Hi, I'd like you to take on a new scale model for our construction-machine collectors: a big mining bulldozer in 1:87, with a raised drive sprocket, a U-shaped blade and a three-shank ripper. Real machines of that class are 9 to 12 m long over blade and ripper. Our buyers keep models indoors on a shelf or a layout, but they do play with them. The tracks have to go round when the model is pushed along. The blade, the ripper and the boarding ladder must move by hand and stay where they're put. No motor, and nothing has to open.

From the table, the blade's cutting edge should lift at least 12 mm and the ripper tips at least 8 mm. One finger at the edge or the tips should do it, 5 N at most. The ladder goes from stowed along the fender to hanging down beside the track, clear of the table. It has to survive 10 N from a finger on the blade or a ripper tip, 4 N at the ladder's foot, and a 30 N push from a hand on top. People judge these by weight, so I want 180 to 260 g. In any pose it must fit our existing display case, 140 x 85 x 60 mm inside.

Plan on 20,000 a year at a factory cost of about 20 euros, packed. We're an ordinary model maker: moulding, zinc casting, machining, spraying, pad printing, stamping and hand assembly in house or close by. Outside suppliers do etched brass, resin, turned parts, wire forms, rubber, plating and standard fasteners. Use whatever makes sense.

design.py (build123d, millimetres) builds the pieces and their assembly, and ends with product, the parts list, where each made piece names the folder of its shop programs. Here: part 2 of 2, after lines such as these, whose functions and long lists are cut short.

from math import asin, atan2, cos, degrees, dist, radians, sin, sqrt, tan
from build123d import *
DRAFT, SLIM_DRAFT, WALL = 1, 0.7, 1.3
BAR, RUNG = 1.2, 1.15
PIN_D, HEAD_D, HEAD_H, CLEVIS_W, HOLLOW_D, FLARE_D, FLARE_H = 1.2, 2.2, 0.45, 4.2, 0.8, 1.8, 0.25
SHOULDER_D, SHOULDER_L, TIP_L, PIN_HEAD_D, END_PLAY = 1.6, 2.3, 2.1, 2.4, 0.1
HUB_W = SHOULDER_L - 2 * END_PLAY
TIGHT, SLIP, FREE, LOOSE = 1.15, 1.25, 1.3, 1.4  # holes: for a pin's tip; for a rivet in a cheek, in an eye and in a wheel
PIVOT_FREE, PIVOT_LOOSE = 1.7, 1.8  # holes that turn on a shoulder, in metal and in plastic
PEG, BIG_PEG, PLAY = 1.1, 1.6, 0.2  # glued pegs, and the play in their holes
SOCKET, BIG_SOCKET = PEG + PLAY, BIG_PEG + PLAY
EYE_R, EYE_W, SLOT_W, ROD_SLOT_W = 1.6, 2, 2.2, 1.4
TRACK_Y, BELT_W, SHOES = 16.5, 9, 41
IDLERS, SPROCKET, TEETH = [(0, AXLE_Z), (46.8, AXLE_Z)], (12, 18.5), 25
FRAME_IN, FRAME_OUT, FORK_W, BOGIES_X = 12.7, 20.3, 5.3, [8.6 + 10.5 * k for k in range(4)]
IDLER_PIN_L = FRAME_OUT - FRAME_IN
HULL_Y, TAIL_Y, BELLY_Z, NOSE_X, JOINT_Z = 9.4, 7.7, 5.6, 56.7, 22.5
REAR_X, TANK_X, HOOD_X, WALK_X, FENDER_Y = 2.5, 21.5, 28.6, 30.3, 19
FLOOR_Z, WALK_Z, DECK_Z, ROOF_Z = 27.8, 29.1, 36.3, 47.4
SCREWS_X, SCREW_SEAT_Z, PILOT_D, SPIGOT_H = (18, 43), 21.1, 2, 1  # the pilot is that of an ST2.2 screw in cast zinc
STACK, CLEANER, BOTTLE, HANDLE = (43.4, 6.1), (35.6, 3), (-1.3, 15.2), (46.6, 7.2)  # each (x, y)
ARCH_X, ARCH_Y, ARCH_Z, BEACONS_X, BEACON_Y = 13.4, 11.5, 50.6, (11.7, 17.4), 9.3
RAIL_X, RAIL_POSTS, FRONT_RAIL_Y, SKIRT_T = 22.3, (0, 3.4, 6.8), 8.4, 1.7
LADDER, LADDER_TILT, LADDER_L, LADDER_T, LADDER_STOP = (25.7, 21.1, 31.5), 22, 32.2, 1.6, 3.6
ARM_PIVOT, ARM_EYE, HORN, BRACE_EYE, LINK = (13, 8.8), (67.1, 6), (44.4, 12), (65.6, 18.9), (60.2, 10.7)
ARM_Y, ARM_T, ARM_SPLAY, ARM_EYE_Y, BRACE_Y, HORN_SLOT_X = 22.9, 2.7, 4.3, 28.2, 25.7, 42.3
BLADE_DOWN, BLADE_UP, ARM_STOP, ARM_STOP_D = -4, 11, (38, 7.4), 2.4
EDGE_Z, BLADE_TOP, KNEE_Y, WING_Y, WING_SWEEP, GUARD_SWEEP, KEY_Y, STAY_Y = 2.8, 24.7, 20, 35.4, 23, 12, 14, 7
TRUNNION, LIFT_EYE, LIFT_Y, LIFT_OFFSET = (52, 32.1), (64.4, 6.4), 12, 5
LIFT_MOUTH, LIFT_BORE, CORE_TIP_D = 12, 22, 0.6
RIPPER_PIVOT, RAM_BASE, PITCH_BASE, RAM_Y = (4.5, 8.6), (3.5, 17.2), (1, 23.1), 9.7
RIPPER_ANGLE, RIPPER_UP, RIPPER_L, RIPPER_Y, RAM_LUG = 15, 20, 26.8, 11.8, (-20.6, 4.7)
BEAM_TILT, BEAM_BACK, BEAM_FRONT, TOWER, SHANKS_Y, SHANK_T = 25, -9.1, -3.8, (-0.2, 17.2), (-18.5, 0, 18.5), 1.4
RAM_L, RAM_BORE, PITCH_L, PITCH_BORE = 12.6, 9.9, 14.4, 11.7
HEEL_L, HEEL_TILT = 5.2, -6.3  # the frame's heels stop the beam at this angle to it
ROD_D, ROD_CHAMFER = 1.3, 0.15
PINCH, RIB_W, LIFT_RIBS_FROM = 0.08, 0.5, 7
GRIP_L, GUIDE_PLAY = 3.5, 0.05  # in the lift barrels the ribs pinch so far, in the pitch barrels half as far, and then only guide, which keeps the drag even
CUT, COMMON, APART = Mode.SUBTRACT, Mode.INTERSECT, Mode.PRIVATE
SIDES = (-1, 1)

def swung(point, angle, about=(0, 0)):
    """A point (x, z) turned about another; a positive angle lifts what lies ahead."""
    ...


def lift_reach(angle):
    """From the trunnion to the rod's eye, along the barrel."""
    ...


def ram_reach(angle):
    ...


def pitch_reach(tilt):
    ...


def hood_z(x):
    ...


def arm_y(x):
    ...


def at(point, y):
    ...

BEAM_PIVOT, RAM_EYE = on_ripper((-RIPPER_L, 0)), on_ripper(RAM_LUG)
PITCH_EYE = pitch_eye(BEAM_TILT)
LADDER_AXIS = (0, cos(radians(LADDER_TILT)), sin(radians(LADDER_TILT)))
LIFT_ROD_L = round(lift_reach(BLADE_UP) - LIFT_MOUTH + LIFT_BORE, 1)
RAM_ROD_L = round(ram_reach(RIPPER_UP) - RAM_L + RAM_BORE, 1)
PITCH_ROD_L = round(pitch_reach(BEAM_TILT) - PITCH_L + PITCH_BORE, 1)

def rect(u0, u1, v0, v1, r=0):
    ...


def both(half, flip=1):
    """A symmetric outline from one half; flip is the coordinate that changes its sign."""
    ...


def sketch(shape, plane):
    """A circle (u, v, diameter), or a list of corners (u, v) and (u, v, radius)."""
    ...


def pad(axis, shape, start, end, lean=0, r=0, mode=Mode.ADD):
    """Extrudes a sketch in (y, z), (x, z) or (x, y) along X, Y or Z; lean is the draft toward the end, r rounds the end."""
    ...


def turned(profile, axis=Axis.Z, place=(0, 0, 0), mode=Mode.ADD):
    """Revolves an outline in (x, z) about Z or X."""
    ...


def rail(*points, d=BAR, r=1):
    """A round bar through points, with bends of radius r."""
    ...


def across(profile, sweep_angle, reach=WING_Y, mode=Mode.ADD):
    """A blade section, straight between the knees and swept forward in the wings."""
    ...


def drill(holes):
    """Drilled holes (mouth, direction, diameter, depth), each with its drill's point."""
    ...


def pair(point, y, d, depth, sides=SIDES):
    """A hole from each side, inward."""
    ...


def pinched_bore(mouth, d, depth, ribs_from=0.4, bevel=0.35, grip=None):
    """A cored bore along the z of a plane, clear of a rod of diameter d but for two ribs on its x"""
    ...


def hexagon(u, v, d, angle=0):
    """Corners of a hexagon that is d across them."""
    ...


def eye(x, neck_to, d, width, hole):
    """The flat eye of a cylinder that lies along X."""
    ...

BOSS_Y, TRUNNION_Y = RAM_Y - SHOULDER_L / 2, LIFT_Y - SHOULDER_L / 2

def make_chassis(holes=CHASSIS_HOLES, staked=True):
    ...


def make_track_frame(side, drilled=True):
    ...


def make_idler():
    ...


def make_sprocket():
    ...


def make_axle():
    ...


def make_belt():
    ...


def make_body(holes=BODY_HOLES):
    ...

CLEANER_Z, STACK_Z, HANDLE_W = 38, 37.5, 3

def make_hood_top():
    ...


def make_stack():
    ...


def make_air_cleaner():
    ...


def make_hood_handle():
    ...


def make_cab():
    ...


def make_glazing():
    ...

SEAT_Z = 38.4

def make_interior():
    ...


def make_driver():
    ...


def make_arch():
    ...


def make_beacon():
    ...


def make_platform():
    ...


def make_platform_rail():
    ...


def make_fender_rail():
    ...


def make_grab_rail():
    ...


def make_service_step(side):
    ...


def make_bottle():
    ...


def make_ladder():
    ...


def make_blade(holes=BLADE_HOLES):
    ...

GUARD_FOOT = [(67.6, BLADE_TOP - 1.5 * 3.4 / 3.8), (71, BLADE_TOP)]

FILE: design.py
def make_guard():
    rim = [(35, BLADE_TOP), (35, 28.1), (32.6, 28.6), (32.6, 30.7, 0.5), (25.7, 34.2, 2)]
    with BuildPart() as guard:
        across([(70.9, BLADE_TOP), (72.1, BLADE_TOP), (72.3, 29.2), (73, 34.5), (72.1, 34.5), (71.5, 29.4), (71.1, 29.2)], GUARD_SWEEP)
        pad("X", both(rim, 0), 60, 80, mode=COMMON)
        pad("Y", [*GUARD_FOOT, (73, BLADE_TOP), (73, BLADE_TOP + 0.75), (71, BLADE_TOP + 0.75), (67.6, 24.15)], 0, 29.5)
        for k in range(6):
            y = 1.7 + 3.5 * k
            pad("Y", [(68.3, 24.1), (69.9, 29.2, 3), (71.6, 33.9), (72.5, 33.9), (71.5, 25)], y - 0.35, y + 0.35)
        for y in (22.4, 25.8):
            pad("Y", [(69.5, 24.6), (71.6, 29), (72.6, 29), (72.6, 25)], y - 0.35, y + 0.35)
        pad("Y", [(68, 24.1), (68.3, 29.6), (71.9, 30.6), (71.5, 25)], 7.4, 10.6)  # gusset
        pad("X", [(7.3, 24.9), (8.6, 31), (7.3, 31)], 60, 71, mode=CUT)
        pad("X", [(10.7, 24.9), (9.4, 31), (10.7, 31)], 60, 71, mode=CUT)
        for k in range(7):  # slots
            y = 20.4 + 1.72 * k
            pad("X", [(y, 29.4), (y + 0.95, 29.4), *[(v, min(33.3, 33.2 - 0.5 * (v - 25.7))) for v in (y + 0.95, y)]], 70, 80, mode=CUT)
        pad("Y", [(67.6, 22.4), (70.5, 22.4), (70.5, 24.9), (67.6, 23.8)], KEY_Y - 1, KEY_Y + 1)  # key
        split(bisect_by=Plane.XZ, keep=Keep.BOTTOM)
        mirror(about=Plane.XZ)
    return guard.part


ARM_SEAT_Y = ARM_Y + SHOULDER_L - END_PLAY


def push_arm_holes(side):
    return pair(ARM_PIVOT, ARM_SEAT_Y, PIVOT_FREE, 2.5, [side]) + pair(HORN, BRACE_Y + CLEVIS_W / 2, SLIP, 4.6, [side]) + pair(ARM_EYE, ARM_EYE_Y + EYE_W / 2, SLIP, 2.4, [side])


def make_push_arm(side, drilled=True):
    outside = lambda out, x0, x1, y0: [(x0, y0), (x1, y0), (x1, arm_y(x1) + ARM_T + out), (x0, arm_y(x0) + ARM_T + out)]
    ceiling = swung(ARM_STOP, -BLADE_DOWN, ARM_PIVOT)[1] + ARM_STOP_D / 2 - 0.04
    with BuildPart() as arm:
        pad("Y", [(14.8, 6.4, 0.5), (62.6, 4.2, 3), (64.9, 4.7, 0.6), (64.9, 7.8, 0.6), (62.8, 9, 3), (47.6, 9.6, 2), (44.2, 15.6, 1.5), (41.3, 16.1, 1.5), (33.5, 10.3, 14), (14.8, 11, 0.5)], 20, 32)
        pad("Z", outside(0, 14, 66, 20), 0, 20, mode=COMMON)
        fillet(arm.faces().sort_by(Axis.Y)[-1].edges(), 0.3)
        pad("Z", outside(-ARM_T, 14, 66, 19), 0, 9.4, mode=CUT)
        pad("Z", outside(-ARM_T, 14, 33, 19), 0, 20, mode=CUT)
        pad("Z", outside(-ARM_T, 48.4, 66, 19), 0, 20, mode=CUT)
        pad("Z", rect(30, 50, 19, BRACE_Y - CLEVIS_W / 2), 0, 20, mode=CUT)
        pad("Y", [(10.7, 5.7, 0.4), (15.6, 5.8, 0.4), (15.6, 11.2, 0.4), (12.6, 11.3, 1), (10.7, 12.8, 0.3)], ARM_Y + 0.1, ARM_Y + 2.9)
        pad("Y", (*ARM_PIVOT, 3.1), ARM_SEAT_Y, 27, mode=CUT)
        pad("Y", [(64, 4.6), (ARM_EYE[0] + 1.5, 4.5, 1.4), (ARM_EYE[0] + 1.5, 7.5, 1.4), (64, 7.6)], ARM_EYE_Y - EYE_W / 2, ARM_EYE_Y + EYE_W / 2)
        pad("Y", rect(HORN_SLOT_X, 49, 10.2, 20), BRACE_Y - SLOT_W / 2, BRACE_Y + SLOT_W / 2, mode=CUT)
        pad("Y", (*HORN, HEAD_D + 0.3), BRACE_Y + CLEVIS_W / 2, 30, mode=CUT)
        pad("Y", (42.5, 14.2, 1.2), 28, 27.4, 20, mode=CUT)
        for x0, x1, z in ((39.3, 45.7, 8.8), (45, 51, 5.8), (59.2, 62.4, 5.1)):  # steps
            pad("Y", rect(x0, x1, z - 0.35, z + 0.35, 0.3), arm_y(x0) + 2, arm_y(x1) + ARM_T + 0.6)
        rail(*[(x, arm_y(x) + ARM_T - 0.1, z) for x, z in ((34, 6.1), (51, 8.2))], d=0.7)  # edge of the wear plate
        pad("Y", [(39, 13), (40.3, 18.6), (41.1, 18.6), (41.2, 23.1, 0.9), (43.5, 23, 0.9), (42.8, 15), (41, 14)], BRACE_Y - CLEVIS_W / 2, BRACE_Y - 1.1)  # grab iron
        pad("Y", [(41.6, 16.9, 0.2), (41.95, 22.3, 0.3), (42.7, 22.3, 0.3), (42.25, 16.9, 0.2)], 23, 25, mode=CUT)
        if side < 0:  # bracket of the cross link
            pad("Y", [(58, 8.8), (58.1, 12.1, 0.5), (64.2, 13.3, 0.6), (64.4, 7.6)], 26.5, 27.9, r=0.25)
            pad("Y", (*LINK, 3.1), 26.6, 25)
            pad("Y", (*LINK, BIG_SOCKET), 25, 27.2, mode=CUT)
        pad("Y", rect(ARM_STOP[0] - 2.3, ARM_STOP[0] + 1.6, 3, ceiling), 22, arm_y(ARM_STOP[0]) + 1.3, mode=CUT)  # room for the stop peg
        drill(push_arm_holes(1) if drilled else [])
    return arm.part if side > 0 else arm.part.mirror(Plane.XZ)


def make_tilt_brace():
    length = dist(HORN, BRACE_EYE)
    with BuildPart() as brace:  # moulded in one, so the blade doesn't tilt
        turned([(2.6, 0), (2.6, 1.2, 0.3), (11.6, 1.2), (11.7, 1.6), (12.4, 1.6), (12.5, 1.4), (12.9, 1.4), (13, 1.6), (18.2, 1.6), (18.3, 1.7), (19.9, 1.7, 0.3), (19.9, 0)], Axis.X)
        pad("X", hexagon(0, 0, 4.2, 30), 18.4, 19.6)  # gland nut
        rail((7, 0, 0.5), (7.8, 0, 2.3), (10.4, 0, 2.3), (11.2, 0, 0.5), d=RUNG, r=0.8)
        pad("Y", rect(3, 6, 0.5, 1.6), -0.6, 0.6)
        eye(0, 3, 3.4, EYE_W, FREE)
        eye(length, 19, 3.4, EYE_W, FREE)
    return brace.part


def make_cross_link():
    with BuildPart() as link:  # X runs across the machine from the right arm
        turned([(-2, 0), (-2, BIG_PEG / 2), (0, BIG_PEG / 2), (0, 1.45), (2.5, 1.45), (2.7, 1.3), (34.5, 1.3, 0.5), (34.5, 0)], Axis.X)
        pad("Y", (25 + STAY_Y, 0, BIG_PEG), 0, LINK[0] - 70.5, r=0.6)  # stay to the blade, with a round nose to find its socket
    return link.part


def make_lift_barrel():
    with BuildPart() as barrel:  # the origin is the trunnion
        x = LIFT_OFFSET
        turned([(0, -LIFT_MOUTH), (1.75, -LIFT_MOUTH, 0.2), (1.75, -9.7), (1.55, -9.4), (1.55, 8.5), (0, 8.5)], place=(x, 0, 0))
        pad("Z", hexagon(x, 0, 4.3), 0.5 - LIFT_MOUTH, -10)  # gland nut
        for s in SIDES:
            pad("Y", [(x - 2, 8.2), (x + 2, 7.8), (x + 2, 11.2), (x + 1.5, 11.4), (x + 1.5, 13.4, 0.4), (x - 2.4, 14.1, 0.4)], 0, s * 1.7, r=0.25)  # lamp head
            pad("Y", rect(x - 0.6, x + 1.3, 10.9, 13.2), s * 1.5, s * 2.7, r=0.2)
            pad("Y", both([(-2, 1.9, 0.6), (1, 1.9, 2), (x, 3.6)]), 0, s * HUB_W / 2)  # ear
        pad("Y", rect(x - 3.4, x - 2, 11.6, 13.8), -1.2, 1.2)
        pad("Y", (0, 0, PIVOT_LOOSE), -2, 2, mode=CUT)
        pinched_bore(Plane.XY.shift_origin((x, 0, 0)).offset(-LIFT_MOUTH), ROD_D, LIFT_BORE, LIFT_RIBS_FROM, grip=GRIP_L)
        pad("Z", (x, 0, CORE_TIP_D), 0, 15, mode=CUT)  # left by the tip of the long core pin
    return barrel.part


ROD_END, ROD_FLAT = 1.35, 2.5


def make_rod(length):
    """Bright wire along X, flattened and pierced at the origin."""
    d, shoulder = ROD_D, ROD_FLAT - ROD_END
    flat = rect(-0.2 * d, 0.2 * d, -0.98 * d, 0.98 * d)
    with BuildPart() as rod:
        pad("X", flat, -ROD_END, shoulder)
        loft([sketch(flat, Plane.YZ.offset(shoulder)), sketch((0, 0, d), Plane.YZ.offset(shoulder + 1.2 * d))])
        pad("X", (0, 0, d), shoulder + 1.2 * d, length)
        chamfer(rod.faces().sort_by(Axis.X)[-1].edges(), ROD_CHAMFER)
        pad("Y", (0, 0, FREE), -1, 1, mode=CUT)
    return rod.part


def make_lift_rod():
    return make_rod(LIFT_ROD_L)


# ---- Ripper

LEG_Y = TAIL_Y + SHOULDER_L - END_PLAY
RIPPER_FRAME_HOLES = [*pair((0, 0), LEG_Y, PIVOT_FREE, 2.4), *pair((-RIPPER_L, 0), RIPPER_Y, TIGHT, 2.7), *pair(RAM_LUG, RIPPER_Y, SLIP, 4.6)]


def make_ripper_frame(holes=RIPPER_FRAME_HOLES):
    x, z = RAM_LUG
    with BuildPart() as lug:
        pad("Y", [(-26.5, 1.2), (x - 1.3, z + 1.9, 1.5), (x + 1.6, z + 1.2, 1.4), (x + 2.3, 1.2)], 7, 12)
        pad("Z", rect(-28, -17, RIPPER_Y - CLEVIS_W, RIPPER_Y), 1, 8, SLIM_DRAFT, mode=COMMON)
    with BuildPart() as frame:
        pad("Z", [(2, TAIL_Y + 0.2), (2, LEG_Y), (-5, LEG_Y), (-16, RIPPER_Y), (-29, RIPPER_Y), (-29, 7.6), (-22, 7.6), (-20, 0), (-11.5, 0), (-11.5, 5.5), (-9, TAIL_Y + 0.2)], -EYE_R, EYE_R)
        pad("Y", rect(-RIPPER_L - EYE_R, EYE_R, -EYE_R, EYE_R, 1.55), -1, 13, mode=COMMON)
        pad("Z", rect(-23, -10, -1, 7), 0.4, 2, mode=CUT)
        add(lug.part)
        pad("Z", rect(-RIPPER_L - HEEL_L, -RIPPER_L, 7.6, 10), 0, -EYE_R)  # heel
        pad("Z", rect(-23.8, -17, RAM_Y - ROD_SLOT_W / 2, RAM_Y + ROD_SLOT_W / 2), 8, 2.3, DRAFT, mode=CUT)
        mirror(about=Plane.XZ)
        drill(holes)
    return frame.part


BEAM_LUG_Y, TANG_TOP = RIPPER_Y + SHOULDER_L - END_PLAY, 3
BEAM_HOLES = [*pair((0, 0), BEAM_LUG_Y, PIVOT_FREE, 2.5), *pair(TOWER, RAM_Y + CLEVIS_W / 2, SLIP, 4.6)]


def tang(y, play=0):
    return rect(-8.25 - play, -4.75 + play, y - SHANK_T / 2 - play, y + SHANK_T / 2 + play)


def make_ripper_beam(holes=BEAM_HOLES):
    x, z = TOWER
    with BuildPart() as slot:
        pad("Y", [(4, 22), (-6, 22), (-6, 15), (-2.2, 15), (-2.2, 14.2), (-6.9, 7.6), (4, 7)], 7, 12)
        pad("X", rect(RAM_Y - ROD_SLOT_W / 2 - 0.1, RAM_Y + ROD_SLOT_W / 2 + 0.1, 5, 23), 4, -8, SLIM_DRAFT, mode=COMMON)
    with BuildPart() as tower:
        pad("Y", [(BEAM_BACK, 1), (BEAM_BACK, 7.4, 1), (x - 0.7, z + 2.4, 1.8), (x + 2.2, z + 0.9, 1.8), (-0.2, 8), (BEAM_FRONT, 1)], 6, 13)
        pad("X", rect(RAM_Y - CLEVIS_W / 2 - 0.11, RAM_Y + CLEVIS_W / 2 + 0.11, 0, 22), BEAM_BACK, 3, SLIM_DRAFT, mode=COMMON)
        add(slot.part, mode=CUT)
    with BuildPart() as beam:
        for end, lean, r in ((BEAM_FRONT, DRAFT, 0.3), (BEAM_BACK - 0.6, 0, 0.5)):
            pad("X", rect(-18, 18, 0.5, 6.2), BEAM_BACK, end, lean, r)
            pad("X", rect(SHANKS_Y[2] - 1.9, SHANKS_Y[2] + 1.9, 0.3, 6.5, 0.6), BEAM_BACK, end + (0.2 if lean else -0.2), lean, r)
        for y in SHANKS_Y[1:]:  # collars of the shank pockets
            pad("X", rect(y - 1.6, y + 1.6, -2.3, 7.6, 0.5), BEAM_BACK, BEAM_FRONT - 0.1, DRAFT)
        add(tower.part)
        pad("Y", [(-4.5, 0.6), (-1, -2, 1.7), (1.8, -1.4, 1.5), (1.8, 1.6, 1.5), (-4.5, 4)], RIPPER_Y + 0.15, BEAM_LUG_Y)
        for y0, y1 in ((2.9, 6.8), (BEAM_LUG_Y + 0.2, 16)):  # cored from the front
            pad("X", rect(y0, y1, 1.7, 5, 0.6), BEAM_FRONT + 0.1, BEAM_BACK + 0.9, DRAFT, 0.4, CUT)
        split(bisect_by=Plane.XZ, keep=Keep.BOTTOM)
        mirror(about=Plane.XZ)
        for y in SHANKS_Y:
            pad("Z", tang(y, PLAY / 2), -2.3, TANG_TOP + 0.3, 0.5, mode=CUT)
        drill(holes)
    return beam.part


def make_shank():
    with BuildPart() as shank:
        pad("Y", [(-8.7, -2.3), (-9.5, -9.7, 6), (-6.6, -13), (-4.4, -13.5), (-1, -16.4), (-0.7, -16), (-2.8, -12.5), (-5, -8.5, 6), (-4.7, -2.3)], -SHANK_T / 2, SHANK_T / 2)
        for s in SIDES:  # shin guard and tip
            pad("Y", [(-6.4, -7.6, 0.5), (-5.9, -11.2, 3), (-4, -13.2), (-2.5, -12.4), (-4.2, -9.2, 3), (-4.2, -7, 0.4)], 0, s * 0.95)
            pad("Y", [(-4.6, -13.5), (-1, -16.5), (-0.55, -16.1), (-1.6, -13.6), (-2.8, -12.3)], 0, s * 0.85)
        pad("Z", tang(0), -2.3, TANG_TOP, 0.5)
    return shank.part


def mouth_at(x):
    return Plane((x, 0, 0), x_dir=(0, 0, 1), z_dir=(-1, 0, 0))


def make_ripper_barrel():
    with BuildPart() as barrel:
        turned([(1.9, 0), (1.9, 1.6, 0.5), (10.2, 1.6), (10.4, 1.85), (RAM_L, 1.85, 0.3), (RAM_L, 0)], Axis.X)
        pad("X", hexagon(0, 0, 4.5, 30), 10.7, RAM_L - 0.5)  # gland nut
        eye(0, 2.2, 3.6, HUB_W, PIVOT_LOOSE)
        pinched_bore(mouth_at(RAM_L), ROD_D, RAM_BORE)
    return barrel.part


def make_ripper_rod():
    return make_rod(RAM_ROD_L)


def make_pitch_barrel():
    with BuildPart() as barrel:
        turned([(1.9, 0), (1.9, 1.6, 0.5), (10.9, 1.6), (11.1, 2), (12.1, 2), (12.3, 1.85), (PITCH_L, 1.95, 0.3), (PITCH_L, 0)], Axis.X)
        eye(0, 2.2, 3.6, HUB_W, PIVOT_LOOSE)
        pinched_bore(mouth_at(PITCH_L), ROD_D, PITCH_BORE, grip=GRIP_L / 2)  # a finger at the tips has to overcome it
    return barrel.part


def make_pitch_rod():
    return make_rod(PITCH_ROD_L)


# ---- Fasteners

def head(d):
    return [(d / 2, 0), (d / 2, HEAD_H - 0.15), (d / 2 - 0.15, HEAD_H), (0, HEAD_H)]


def pin_outline():
    r, shoulder, tip = PIN_D / 2, SHOULDER_D / 2, -SHOULDER_L - TIP_L
    return [(0, tip), (r - 0.1, tip), (r, tip + 0.2), (r, -SHOULDER_L), (shoulder, -SHOULDER_L), (shoulder, 0), *head(PIN_HEAD_D)]


def rivet_outline(grip, flared=True):
    r, hollow, flare = PIN_D / 2, HOLLOW_D / 2, FLARE_D / 2
    end = -grip - FLARE_H * (1 if flared else (flare**2 - hollow**2) / (r**2 - hollow**2))
    tail = [(hollow, end, 0.1), (flare, end, 0.1), (flare, -grip), (r, -grip)] if flared else [(hollow, end), (r, end)]
    return [(0, 0.4 - grip), (hollow, 0.3 - grip), *tail, (r, 0), *head(HEAD_D)]


def make_pin():
    with BuildPart() as pin:
        turned(pin_outline())
    return pin.part


def make_rivet(grip=CLEVIS_W, flared=True):
    with BuildPart() as rivet:
        turned(rivet_outline(grip, flared))
    return rivet.part


def make_screw():
    with BuildPart() as screw:  # ST2.2 x 6.5
        turned([(0, -6.5), (0.2, -6.5), (1.1, -4.74), (1.1, 0), (2.1, 0), (2.1, 1.06), (1.4, 1.8), (0, 1.8)])
    return screw.part


def outward(point, y):
    """A piece whose z points away from the machine's middle."""
    return Pos(at(point, y)) * Rot(-90 if y > 0 else 90, 0, 0)

def toward(a, b, y):
    """A piece at a whose x points to b."""
    return Pos(at(a, y)) * Rot(0, -degrees(atan2(b[1] - a[1], b[0] - a[0])), 0)


if __name__ == "__main__":
    pin, rivet, idler_pin = make_pin(), make_rivet(), make_rivet(IDLER_PIN_L)
    idler, sprocket, belt, shank = make_idler(), make_sprocket(), make_belt(), make_shank()
    stack, cleaner, bottle, beacon, fender_rail, screw = make_stack(), make_air_cleaner(), make_bottle(), make_beacon(), make_fender_rail(), make_screw()
    brace, lift_barrel, ripper_barrel, pitch_barrel = make_tilt_brace(), make_lift_barrel(), make_ripper_barrel(), make_pitch_barrel()
    lift_rod, ripper_rod, pitch_rod = make_lift_rod(), make_ripper_rod(), make_pitch_rod()
    lean = degrees(atan2(LIFT_EYE[0] - TRUNNION[0], TRUNNION[1] - LIFT_EYE[1]) - asin(LIFT_OFFSET / dist(TRUNNION, LIFT_EYE)))
    on_beam = Pos(at(BEAM_PIVOT, 0)) * Rot(0, BEAM_TILT, 0)
    on_ladder = Pos(LADDER) * Rot(LADDER_TILT, 0, 0)
    # Pins and rivets, right before left: where, the y of the shoulder's seat or of the fork's middle, and the piece that holds each
    yellow_pins = [(ARM_PIVOT, ARM_Y, "Track frame {}-1"), (RIPPER_PIVOT, TAIL_Y, "Chassis-1"), (BEAM_PIVOT, RIPPER_Y, "Ripper frame-1")]
    black_pins = [(TRUNNION, TRUNNION_Y, "Body-1"), (RAM_BASE, BOSS_Y, "Chassis-1"), (PITCH_BASE, BOSS_Y, "Chassis-1")]
    forks = [(ARM_EYE, ARM_EYE_Y, "Blade-1"), (HORN, BRACE_Y, "Push arm {}-1"), (BRACE_EYE, BRACE_Y, "Blade-1"), (LIFT_EYE, LIFT_Y, "Blade-1"),
             (RAM_EYE, RAM_Y, "Ripper frame-1"), (PITCH_EYE, RAM_Y, "Ripper beam-1")]

    assembly = Compound(children=[
        Pos() * make_chassis(),  # Chassis-1
        Pos() * make_track_frame(-1),  # Track frame right-1
        Pos() * make_track_frame(1),  # Track frame left-1
        *[outward(p, s * TRACK_Y) * idler for p in IDLERS for s in SIDES],  # Idler
        *[outward(p, s * FRAME_OUT) * idler_pin for p in IDLERS for s in SIDES],  # Idler pin
        outward(SPROCKET, 0) * make_axle(),  # Axle-1
        *[outward(SPROCKET, s * TRACK_Y) * sprocket for s in SIDES],  # Sprocket
        *[Pos(0, s * TRACK_Y, 0) * belt for s in SIDES],  # Belt
        Pos() * make_body(),  # Body-1
        *[Pos(x, 0, SCREW_SEAT_Z) * Rot(180, 0, 0) * screw for x in SCREWS_X],  # Screw
        Pos() * make_hood_top(),  # Hood top-1
        *[Pos(STACK[0], s * STACK[1], STACK_Z) * stack for s in SIDES],  # Exhaust stack
        *[Pos(CLEANER[0], s * CLEANER[1], CLEANER_Z) * cleaner for s in SIDES],  # Air cleaner
        Pos(*HANDLE, hood_z(HANDLE[0]) + 0.1) * make_hood_handle(),  # Hood handle-1
        Pos() * make_cab(),  # Cab-1
        Pos() * make_glazing(),  # Glazing-1
        Pos() * make_interior(),  # Interior-1
        Pos(16.15, 0, SEAT_Z) * make_driver(),  # Driver-1
        Pos() * make_arch(),  # Rollover arch-1
        *[Pos(x, s * BEACON_Y, ARCH_Z + 0.6) * beacon for x in BEACONS_X for s in SIDES],  # Beacon
        Pos() * make_platform(),  # Platform-1
        Pos() * make_platform_rail(),  # Platform rail-1
        Pos(RAIL_X, -FENDER_Y, 0) * fender_rail,  # Fender rail-1
        Pos(WALK_X, FRONT_RAIL_Y, 0) * Rot(0, 0, 90) * fender_rail,  # Fender rail-2
        Pos() * make_grab_rail(),  # Grab rail-1
        Pos() * make_service_step(-1),  # Service step right-1
        Pos() * make_service_step(1),  # Service step left-1
        *[Pos(BOTTLE[0], s * BOTTLE[1], WALK_Z) * Rot(0, 0, 90 - 90 * s) * bottle for s in SIDES],  # Fire bottle
        on_ladder * make_ladder(),  # Ladder-1
        Pos() * make_blade(),  # Blade-1
        Pos() * make_guard(),  # Spill guard-1
        Pos() * make_push_arm(-1),  # Push arm right-1
        Pos() * make_push_arm(1),  # Push arm left-1
        *[toward(HORN, BRACE_EYE, s * BRACE_Y) * brace for s in SIDES],  # Tilt brace
        Pos(at(LINK, -25)) * Rot(0, 0, 90) * make_cross_link(),  # Cross link-1
        *[Pos(at(TRUNNION, s * LIFT_Y)) * Rot(0, -lean, 0) * lift_barrel for s in SIDES],  # Lift barrel
        *[Pos(at(LIFT_EYE, s * LIFT_Y)) * Rot(0, -90 - lean, 0) * lift_rod for s in SIDES],  # Lift rod
        Pos(at(RIPPER_PIVOT, 0)) * Rot(0, RIPPER_ANGLE, 0) * make_ripper_frame(),  # Ripper frame-1
        on_beam * make_ripper_beam(),  # Ripper beam-1
        *[on_beam * Pos(0, y, 0) * shank for y in SHANKS_Y],  # Shank
        *[toward(RAM_BASE, RAM_EYE, s * RAM_Y) * ripper_barrel for s in SIDES],  # Ripper barrel
        *[toward(RAM_EYE, RAM_BASE, s * RAM_Y) * ripper_rod for s in SIDES],  # Ripper rod
        *[toward(PITCH_BASE, PITCH_EYE, s * RAM_Y) * pitch_barrel for s in SIDES],  # Pitch barrel
        *[toward(PITCH_EYE, PITCH_BASE, s * RAM_Y) * pitch_rod for s in SIDES],  # Pitch rod
        *[outward(p, s * (y + CLEVIS_W / 2)) * rivet for p, y, _ in forks for s in SIDES],  # Rivet
        *[outward(p, s * (y + SHOULDER_L)) * pin for p, y, _ in yellow_pins for s in SIDES],  # Pin
        *[outward(p, s * (y + SHOULDER_L)) * pin for p, y, _ in black_pins for s in SIDES],  # Black pin
        on_ladder * Pos(0, SHOULDER_L, 0) * Rot(-90, 0, 0) * pin,  # Black pin-7
    ])

    YELLOW = "#d9a21f"
    X, Y, Z = Vector(1, 0, 0), Vector(0, 1, 0), Vector(0, 0, 1)
    HANDS = [(1, -1, "right"), (2, 1, "left")]  # copy number, side, word

    def made(material, finish, *names, **more):
        return {n: {"folder": n.lower().replace(" ", "_"), "material": material, "finish": finish, **more} for n in names}

    def copies(name, *numbers):
        return [f"{name}-{k}" for k in numbers]

    def hinge(name, on, point, y=0, axis=Y, **more):
        return {"name": name, "type": "hinge", "on": on, "moves": name, "at": at(point, y), "axis": axis, **more}

    def put(names, way, travel=12):
        return {"put": [names] if isinstance(names, str) else names, "from": way, "travel": travel}

    def group(name, first, steps, way, travel):
        return [{"group": name, "steps": [{"put": [first]}, *steps]}, put("@" + name, way, travel)]

    def pins(name, *pairs):
        return [put([f"{name}-{2 * p + k}" for p in pairs], s * Y, 6) for k, s, _ in HANDS]

    def line(a, b):
        return Vector(b[0] - a[0], 0, b[1] - a[1]).normalized()

    # The hand moves blade, ripper and beam, and the rods follow. The ranges stand on the right rods, since the barrels' grip holds the pose
    blade_up, blade_down = (round(lift_reach(a) - lift_reach(0), 2) for a in (BLADE_UP, BLADE_DOWN))
    ripper_up, ripper_down = (round(ram_reach(a) - ram_reach(0), 2) for a in (RIPPER_UP, -RIPPER_ANGLE))
    pitch_out = round(pitch_reach(RIPPER_ANGLE + HEEL_TILT) - pitch_reach(BEAM_TILT), 2)
    # Cylinders: name, the barrel's pin, the rod's pin, y, the rod's way out, what it is pinned to, stroke
    cylinders = [("Lift", TRUNNION, LIFT_EYE, LIFT_Y, Vector(at(swung((0, -1), lean), 0)), "blade", [blade_up, blade_down]),
                 ("Ripper", RAM_BASE, RAM_EYE, RAM_Y, line(RAM_BASE, RAM_EYE), "ripper", [ripper_up, ripper_down]),
                 ("Pitch", PITCH_BASE, PITCH_EYE, RAM_Y, line(PITCH_BASE, PITCH_EYE), "beam", [0, pitch_out])]
    others = {"Ripper": {"after": {"pitch rod 1": 0}}, "Pitch": {"after": {"ripper rod 1": 0}}}  # one pair holds while the other pair slides
    on_body = ["Hood top-1", "Cab-1", "Interior-1", "Rollover arch-1", "Platform-1", "Grab rail-1", "Service step right-1", "Service step left-1",
               *copies("Fender rail", 1, 2), *copies("Fire bottle", 1, 2)]
    # Push arms and tilt braces have no join with the blade: three rivets make a stiff triangle on each side.
    bodies = {"frame": ["Chassis-1"], "ladder": ["Ladder-1"], "sprockets": ["Axle-1", *copies("Sprocket", 1, 2)],
              "blade": ["Blade-1", "Spill guard-1", "Push arm right-1", "Push arm left-1", "Cross link-1", *copies("Tilt brace", 1, 2), *copies("Rivet", *range(1, 9))],
              "ripper": ["Ripper frame-1", *copies("Pin", 5, 6), *copies("Rivet", 9, 10)], "beam": ["Ripper beam-1", *copies("Shank", 1, 2, 3), *copies("Rivet", 11, 12)],
              **{f"idler {k}": [f"Idler-{k}"] for k in (1, 2, 3, 4)}}
    joints = [hinge("blade", "frame", ARM_PIVOT, axis=-Y), hinge("ripper", "frame", RIPPER_PIVOT), hinge("beam", "ripper", BEAM_PIVOT), hinge("sprockets", "frame", SPROCKET),
              hinge("ladder", "frame", LADDER[::2], LADDER[1], -Vector(LADDER_AXIS), range=[0, 90], holds_by=["Ladder-1", "Black pin-7"])]
    joins = [*[[n, "Body-1", "glue"] for n in on_body], *[[n, "Rollover arch-1", "glue"] for n in copies("Beacon", 1, 2, 3, 4)],
             *[[n, "Ripper beam-1", "glue"] for n in copies("Shank", 1, 2, 3)], ["Hood handle-1", "Hood top-1", "glue"], ["Glazing-1", "Cab-1", "glue"],
             ["Driver-1", "Interior-1", "glue"], ["Platform rail-1", "Platform-1", "glue"], ["Spill guard-1", "Blade-1", "glue"],
             ["Cross link-1", "Push arm right-1", "glue"], ["Cross link-1", "Blade-1", "glue"], ["Black pin-7", "Body-1", "press"]]
    loops, couples, track_steps, arm_steps = [], [], [], []
    for k, s, word in HANDS:
        for name, base, end, y, way, moved, stroke in cylinders:
            barrel, rod = f"{name} barrel-{k}", f"{name} rod-{k}"
            outer, inner = f"{name.lower()} barrel {k}", f"{name.lower()} rod {k}"
            limits = {"range": stroke, "lifted": True, **others.get(name, {})} if k == 1 else {}  # edge and tips go below the tracks with the model in the hand
            bodies.update({outer: [barrel], inner: [rod]})
            joints += [hinge(outer, "frame", base, s * y), hinge(inner, outer, end, s * y, way, type="slide", holds_by=[barrel, rod], **limits)]
            loops.append({"between": [inner, moved], "at": at(end, s * y), "axis": Y})
        for name, row, join in (("Pin", yellow_pins, "press"), ("Black pin", black_pins, "press"), ("Rivet", forks, "stake")):
            joins += [[f"{name}-{2 * n + k}", into.format(word), join] for n, (_, _, into) in enumerate(row)]
        joins += [["Chassis-1", f"Track frame {word}-1", "stake"], [f"Sprocket-{k}", "Axle-1", "press"],
                  *[[f"{n}-{k}", "Hood top-1", "glue"] for n in ("Exhaust stack", "Air cleaner")]]
        for n, idler_at in zip((k, k + 2), IDLERS):
            joints.append(hinge(f"idler {n}", "frame", idler_at, s * TRACK_Y))
            couples.append({"follows": f"idler {n}", "drive": "sprockets", "between": [f"Idler-{n}", f"Sprocket-{k}"], "belt": f"Belt-{k}"})
            joins.append([f"Idler pin-{n}", f"Track frame {word}-1", "stake"])
        track_steps += group(f"track {k}", f"Track frame {word}-1", [put(f"Idler-{k}", -X), put(f"Idler-{k + 2}", X), put(copies("Idler pin", k, k + 2), s * Y)], s * Y, 15)
        link = [put("Cross link-1", Y, 3)] if s < 0 else []
        arm_steps += group(f"arm {k}", f"Push arm {word}-1", [put(f"Tilt brace-{k}", X + Z), put(f"Rivet-{2 + k}", s * Y, 6), *link], -X, 15)
    # Blade and ripper are built on the bench, where the riveting tools reach both sides of each fork.
    (lift_rods, lift_barrels), (ripper_rods, ripper_barrels), (pitch_rods, pitch_barrels) = (
        [put(copies(f"{name} {part}", 1, 2), -way, 24) for part in ("rod", "barrel")] for name, _, _, _, way, *_ in cylinders)
    beam_steps = group("beam", "Ripper beam-1", [pitch_rods, *pins("Rivet", 5), pitch_barrels, put(copies("Shank", 1, 2, 3), at(swung((0, -1), -BEAM_TILT), 0))], -X, 20)
    ripper_steps = group("ripper", "Ripper frame-1", [ripper_rods, *pins("Rivet", 4), ripper_barrels, *beam_steps, *pins("Pin", 2)], -X, 30)
    blade_steps = group("blade", "Blade-1", [lift_rods, *pins("Rivet", 3), *arm_steps, *pins("Rivet", 0, 2), put("Spill guard-1", Z), lift_barrels], Z, 50)

    product = {
        "name": "Die-cast crawler dozer model, 1:87",
        "yearly": 20000,
        "pieces": {
            **made("zinc", YELLOW + " paint", "Track frame right", "Track frame left", "Body", "Rollover arch", "Blade", "Spill guard",
                   "Push arm right", "Push arm left", "Ripper frame", "Ripper beam", "Shank"),
            **made("ABS", "black plastic", "Hood top", "Exhaust stack", "Air cleaner", "Hood handle", "Cab", "Beacon", "Platform rail", "Fender rail", "Grab rail",
                   "Service step right", "Service step left", "Ladder", "Tilt brace", "Cross link"),
            **made("LDPE", "black plastic", "Lift barrel", "Ripper barrel", "Pitch barrel"),
            **made("ABS", YELLOW + " plastic", "Idler", "Sprocket", "Platform"),
            **made("ABS", "#a3121f plastic", "Fire bottle"),
            **made("ABS", "grey plastic", "Interior"),
            **made("ABS", "#8a8a2a plastic", "Driver"),
            **made("PS", "clear", "Glazing"),
            **made("TPE", "#e09c14 plastic", "Belt"),
            **made("stainless steel 304", "stainless steel", "Lift rod", "Ripper rod", "Pitch rod"),
            **made("cold-heading steel C10C", "zinc steel", "Axle"),
            **made("cold-heading steel C10C", YELLOW + " paint", "Pin"),
            **made("cold-heading steel C10C", YELLOW + " paint", "Rivet", "Idler pin", set=True),
            **made("zinc", YELLOW + " paint", "Chassis", set=True),
            "Black pin": {"folder": "pin", "material": "cold-heading steel C10C", "finish": "black paint"},
            "Screw": {"bought": "TAPPING 2.2x6.5"},
        },
        "bodies": bodies,
        "joins": joins,
        "joints": joints,
        "loops": loops,
        "couples": couples,
        "stops": [{"joint": joint, "at": end, "between": between} for joint, end, between in (
            ("lift rod 1", blade_down, ["Push arm right-1", "Track frame right-1"]), ("lift rod 1", blade_up, ["Lift rod-1", "Lift barrel-1"]),
            ("ripper rod 1", ripper_down, ["Ripper frame-1", "Chassis-1"]), ("ripper rod 1", ripper_up, ["Ripper rod-1", "Ripper barrel-1"]),
            ("pitch rod 1", 0, ["Pitch rod-1", "Pitch barrel-1"]), ("pitch rod 1", pitch_out, ["Ripper beam-1", "Ripper frame-1"]),
            ("ladder", 0, ["Ladder-1", "Body-1"]), ("ladder", 90, ["Ladder-1", "Body-1"]))],
        "order": [
            {"put": ["Chassis-1"]}, *ripper_steps, *pins("Pin", 1), *pins("Black pin", 1, 2),
            *track_steps, put("Axle-1", -Y, 40), *[put(f"Sprocket-{k}", s * Y) for k, s, _ in HANDS],
            *[{"put": [n], "in_place": "wound"} for n in copies("Belt", 1, 2)],  # stretched over the wheels
            put("Body-1", Z, 30), put(copies("Screw", 1, 2), -Z, 30), *blade_steps, *pins("Pin", 0), *pins("Black pin", 0),
            put("Ladder-1", LADDER_AXIS), put("Black pin-7", LADDER_AXIS),
            {"put": ["Fender rail-2"], "path": [2 * X, 20 * Z]}, put("Hood top-1", Z), put(["Hood handle-1", "Exhaust stack-1", "Air cleaner-2"], Z), put(["Exhaust stack-2", "Air cleaner-1"], Z),
            put("Interior-1", Z), put("Driver-1", Z), *group("cab", "Cab-1", [put("Glazing-1", -Z, 20)], Z, 25),
            put("Rollover arch-1", Z, 20), put(copies("Beacon", 1, 2, 3, 4), Z), put(copies("Fire bottle", 1, 2), Z), put("Platform-1", Z, 20), put("Platform rail-1", Z, 20),
            put(["Fender rail-1", "Grab rail-1", "Service step right-1"], -Y), put("Service step left-1", Y),
        ],
        "show": [{"move": {"lift rod 1": blade_up, "ripper rod 1": ripper_up, "pitch rod 1": 0}, "seconds": 1.2}, {"move": {"sprockets": 180}, "seconds": 1, "steady": True},
                 {"move": {"lift rod 1": 1.5, "ripper rod 1": -1, "pitch rod 1": 3}, "seconds": 1.3}, {"move": {"ladder": 90}, "seconds": 1.2},
                 {"move": {"lift rod 1": 0, "ripper rod 1": 0, "pitch rod 1": 0, "ladder": 0}, "seconds": 1.3}],
        "spec": {"size": [124, 73, 53], "grams": 225,  # the loads are a firm finger's, and a hand's on the body
                 "loads": [{"on": "Blade-1", "newtons": 10, "way": -Z}, {"on": "Shank-2", "newtons": 10, "way": X}, {"on": "Body-1", "newtons": 30, "way": -Z},
                           {"joint": "ladder", "newtons": 4}]},
    }
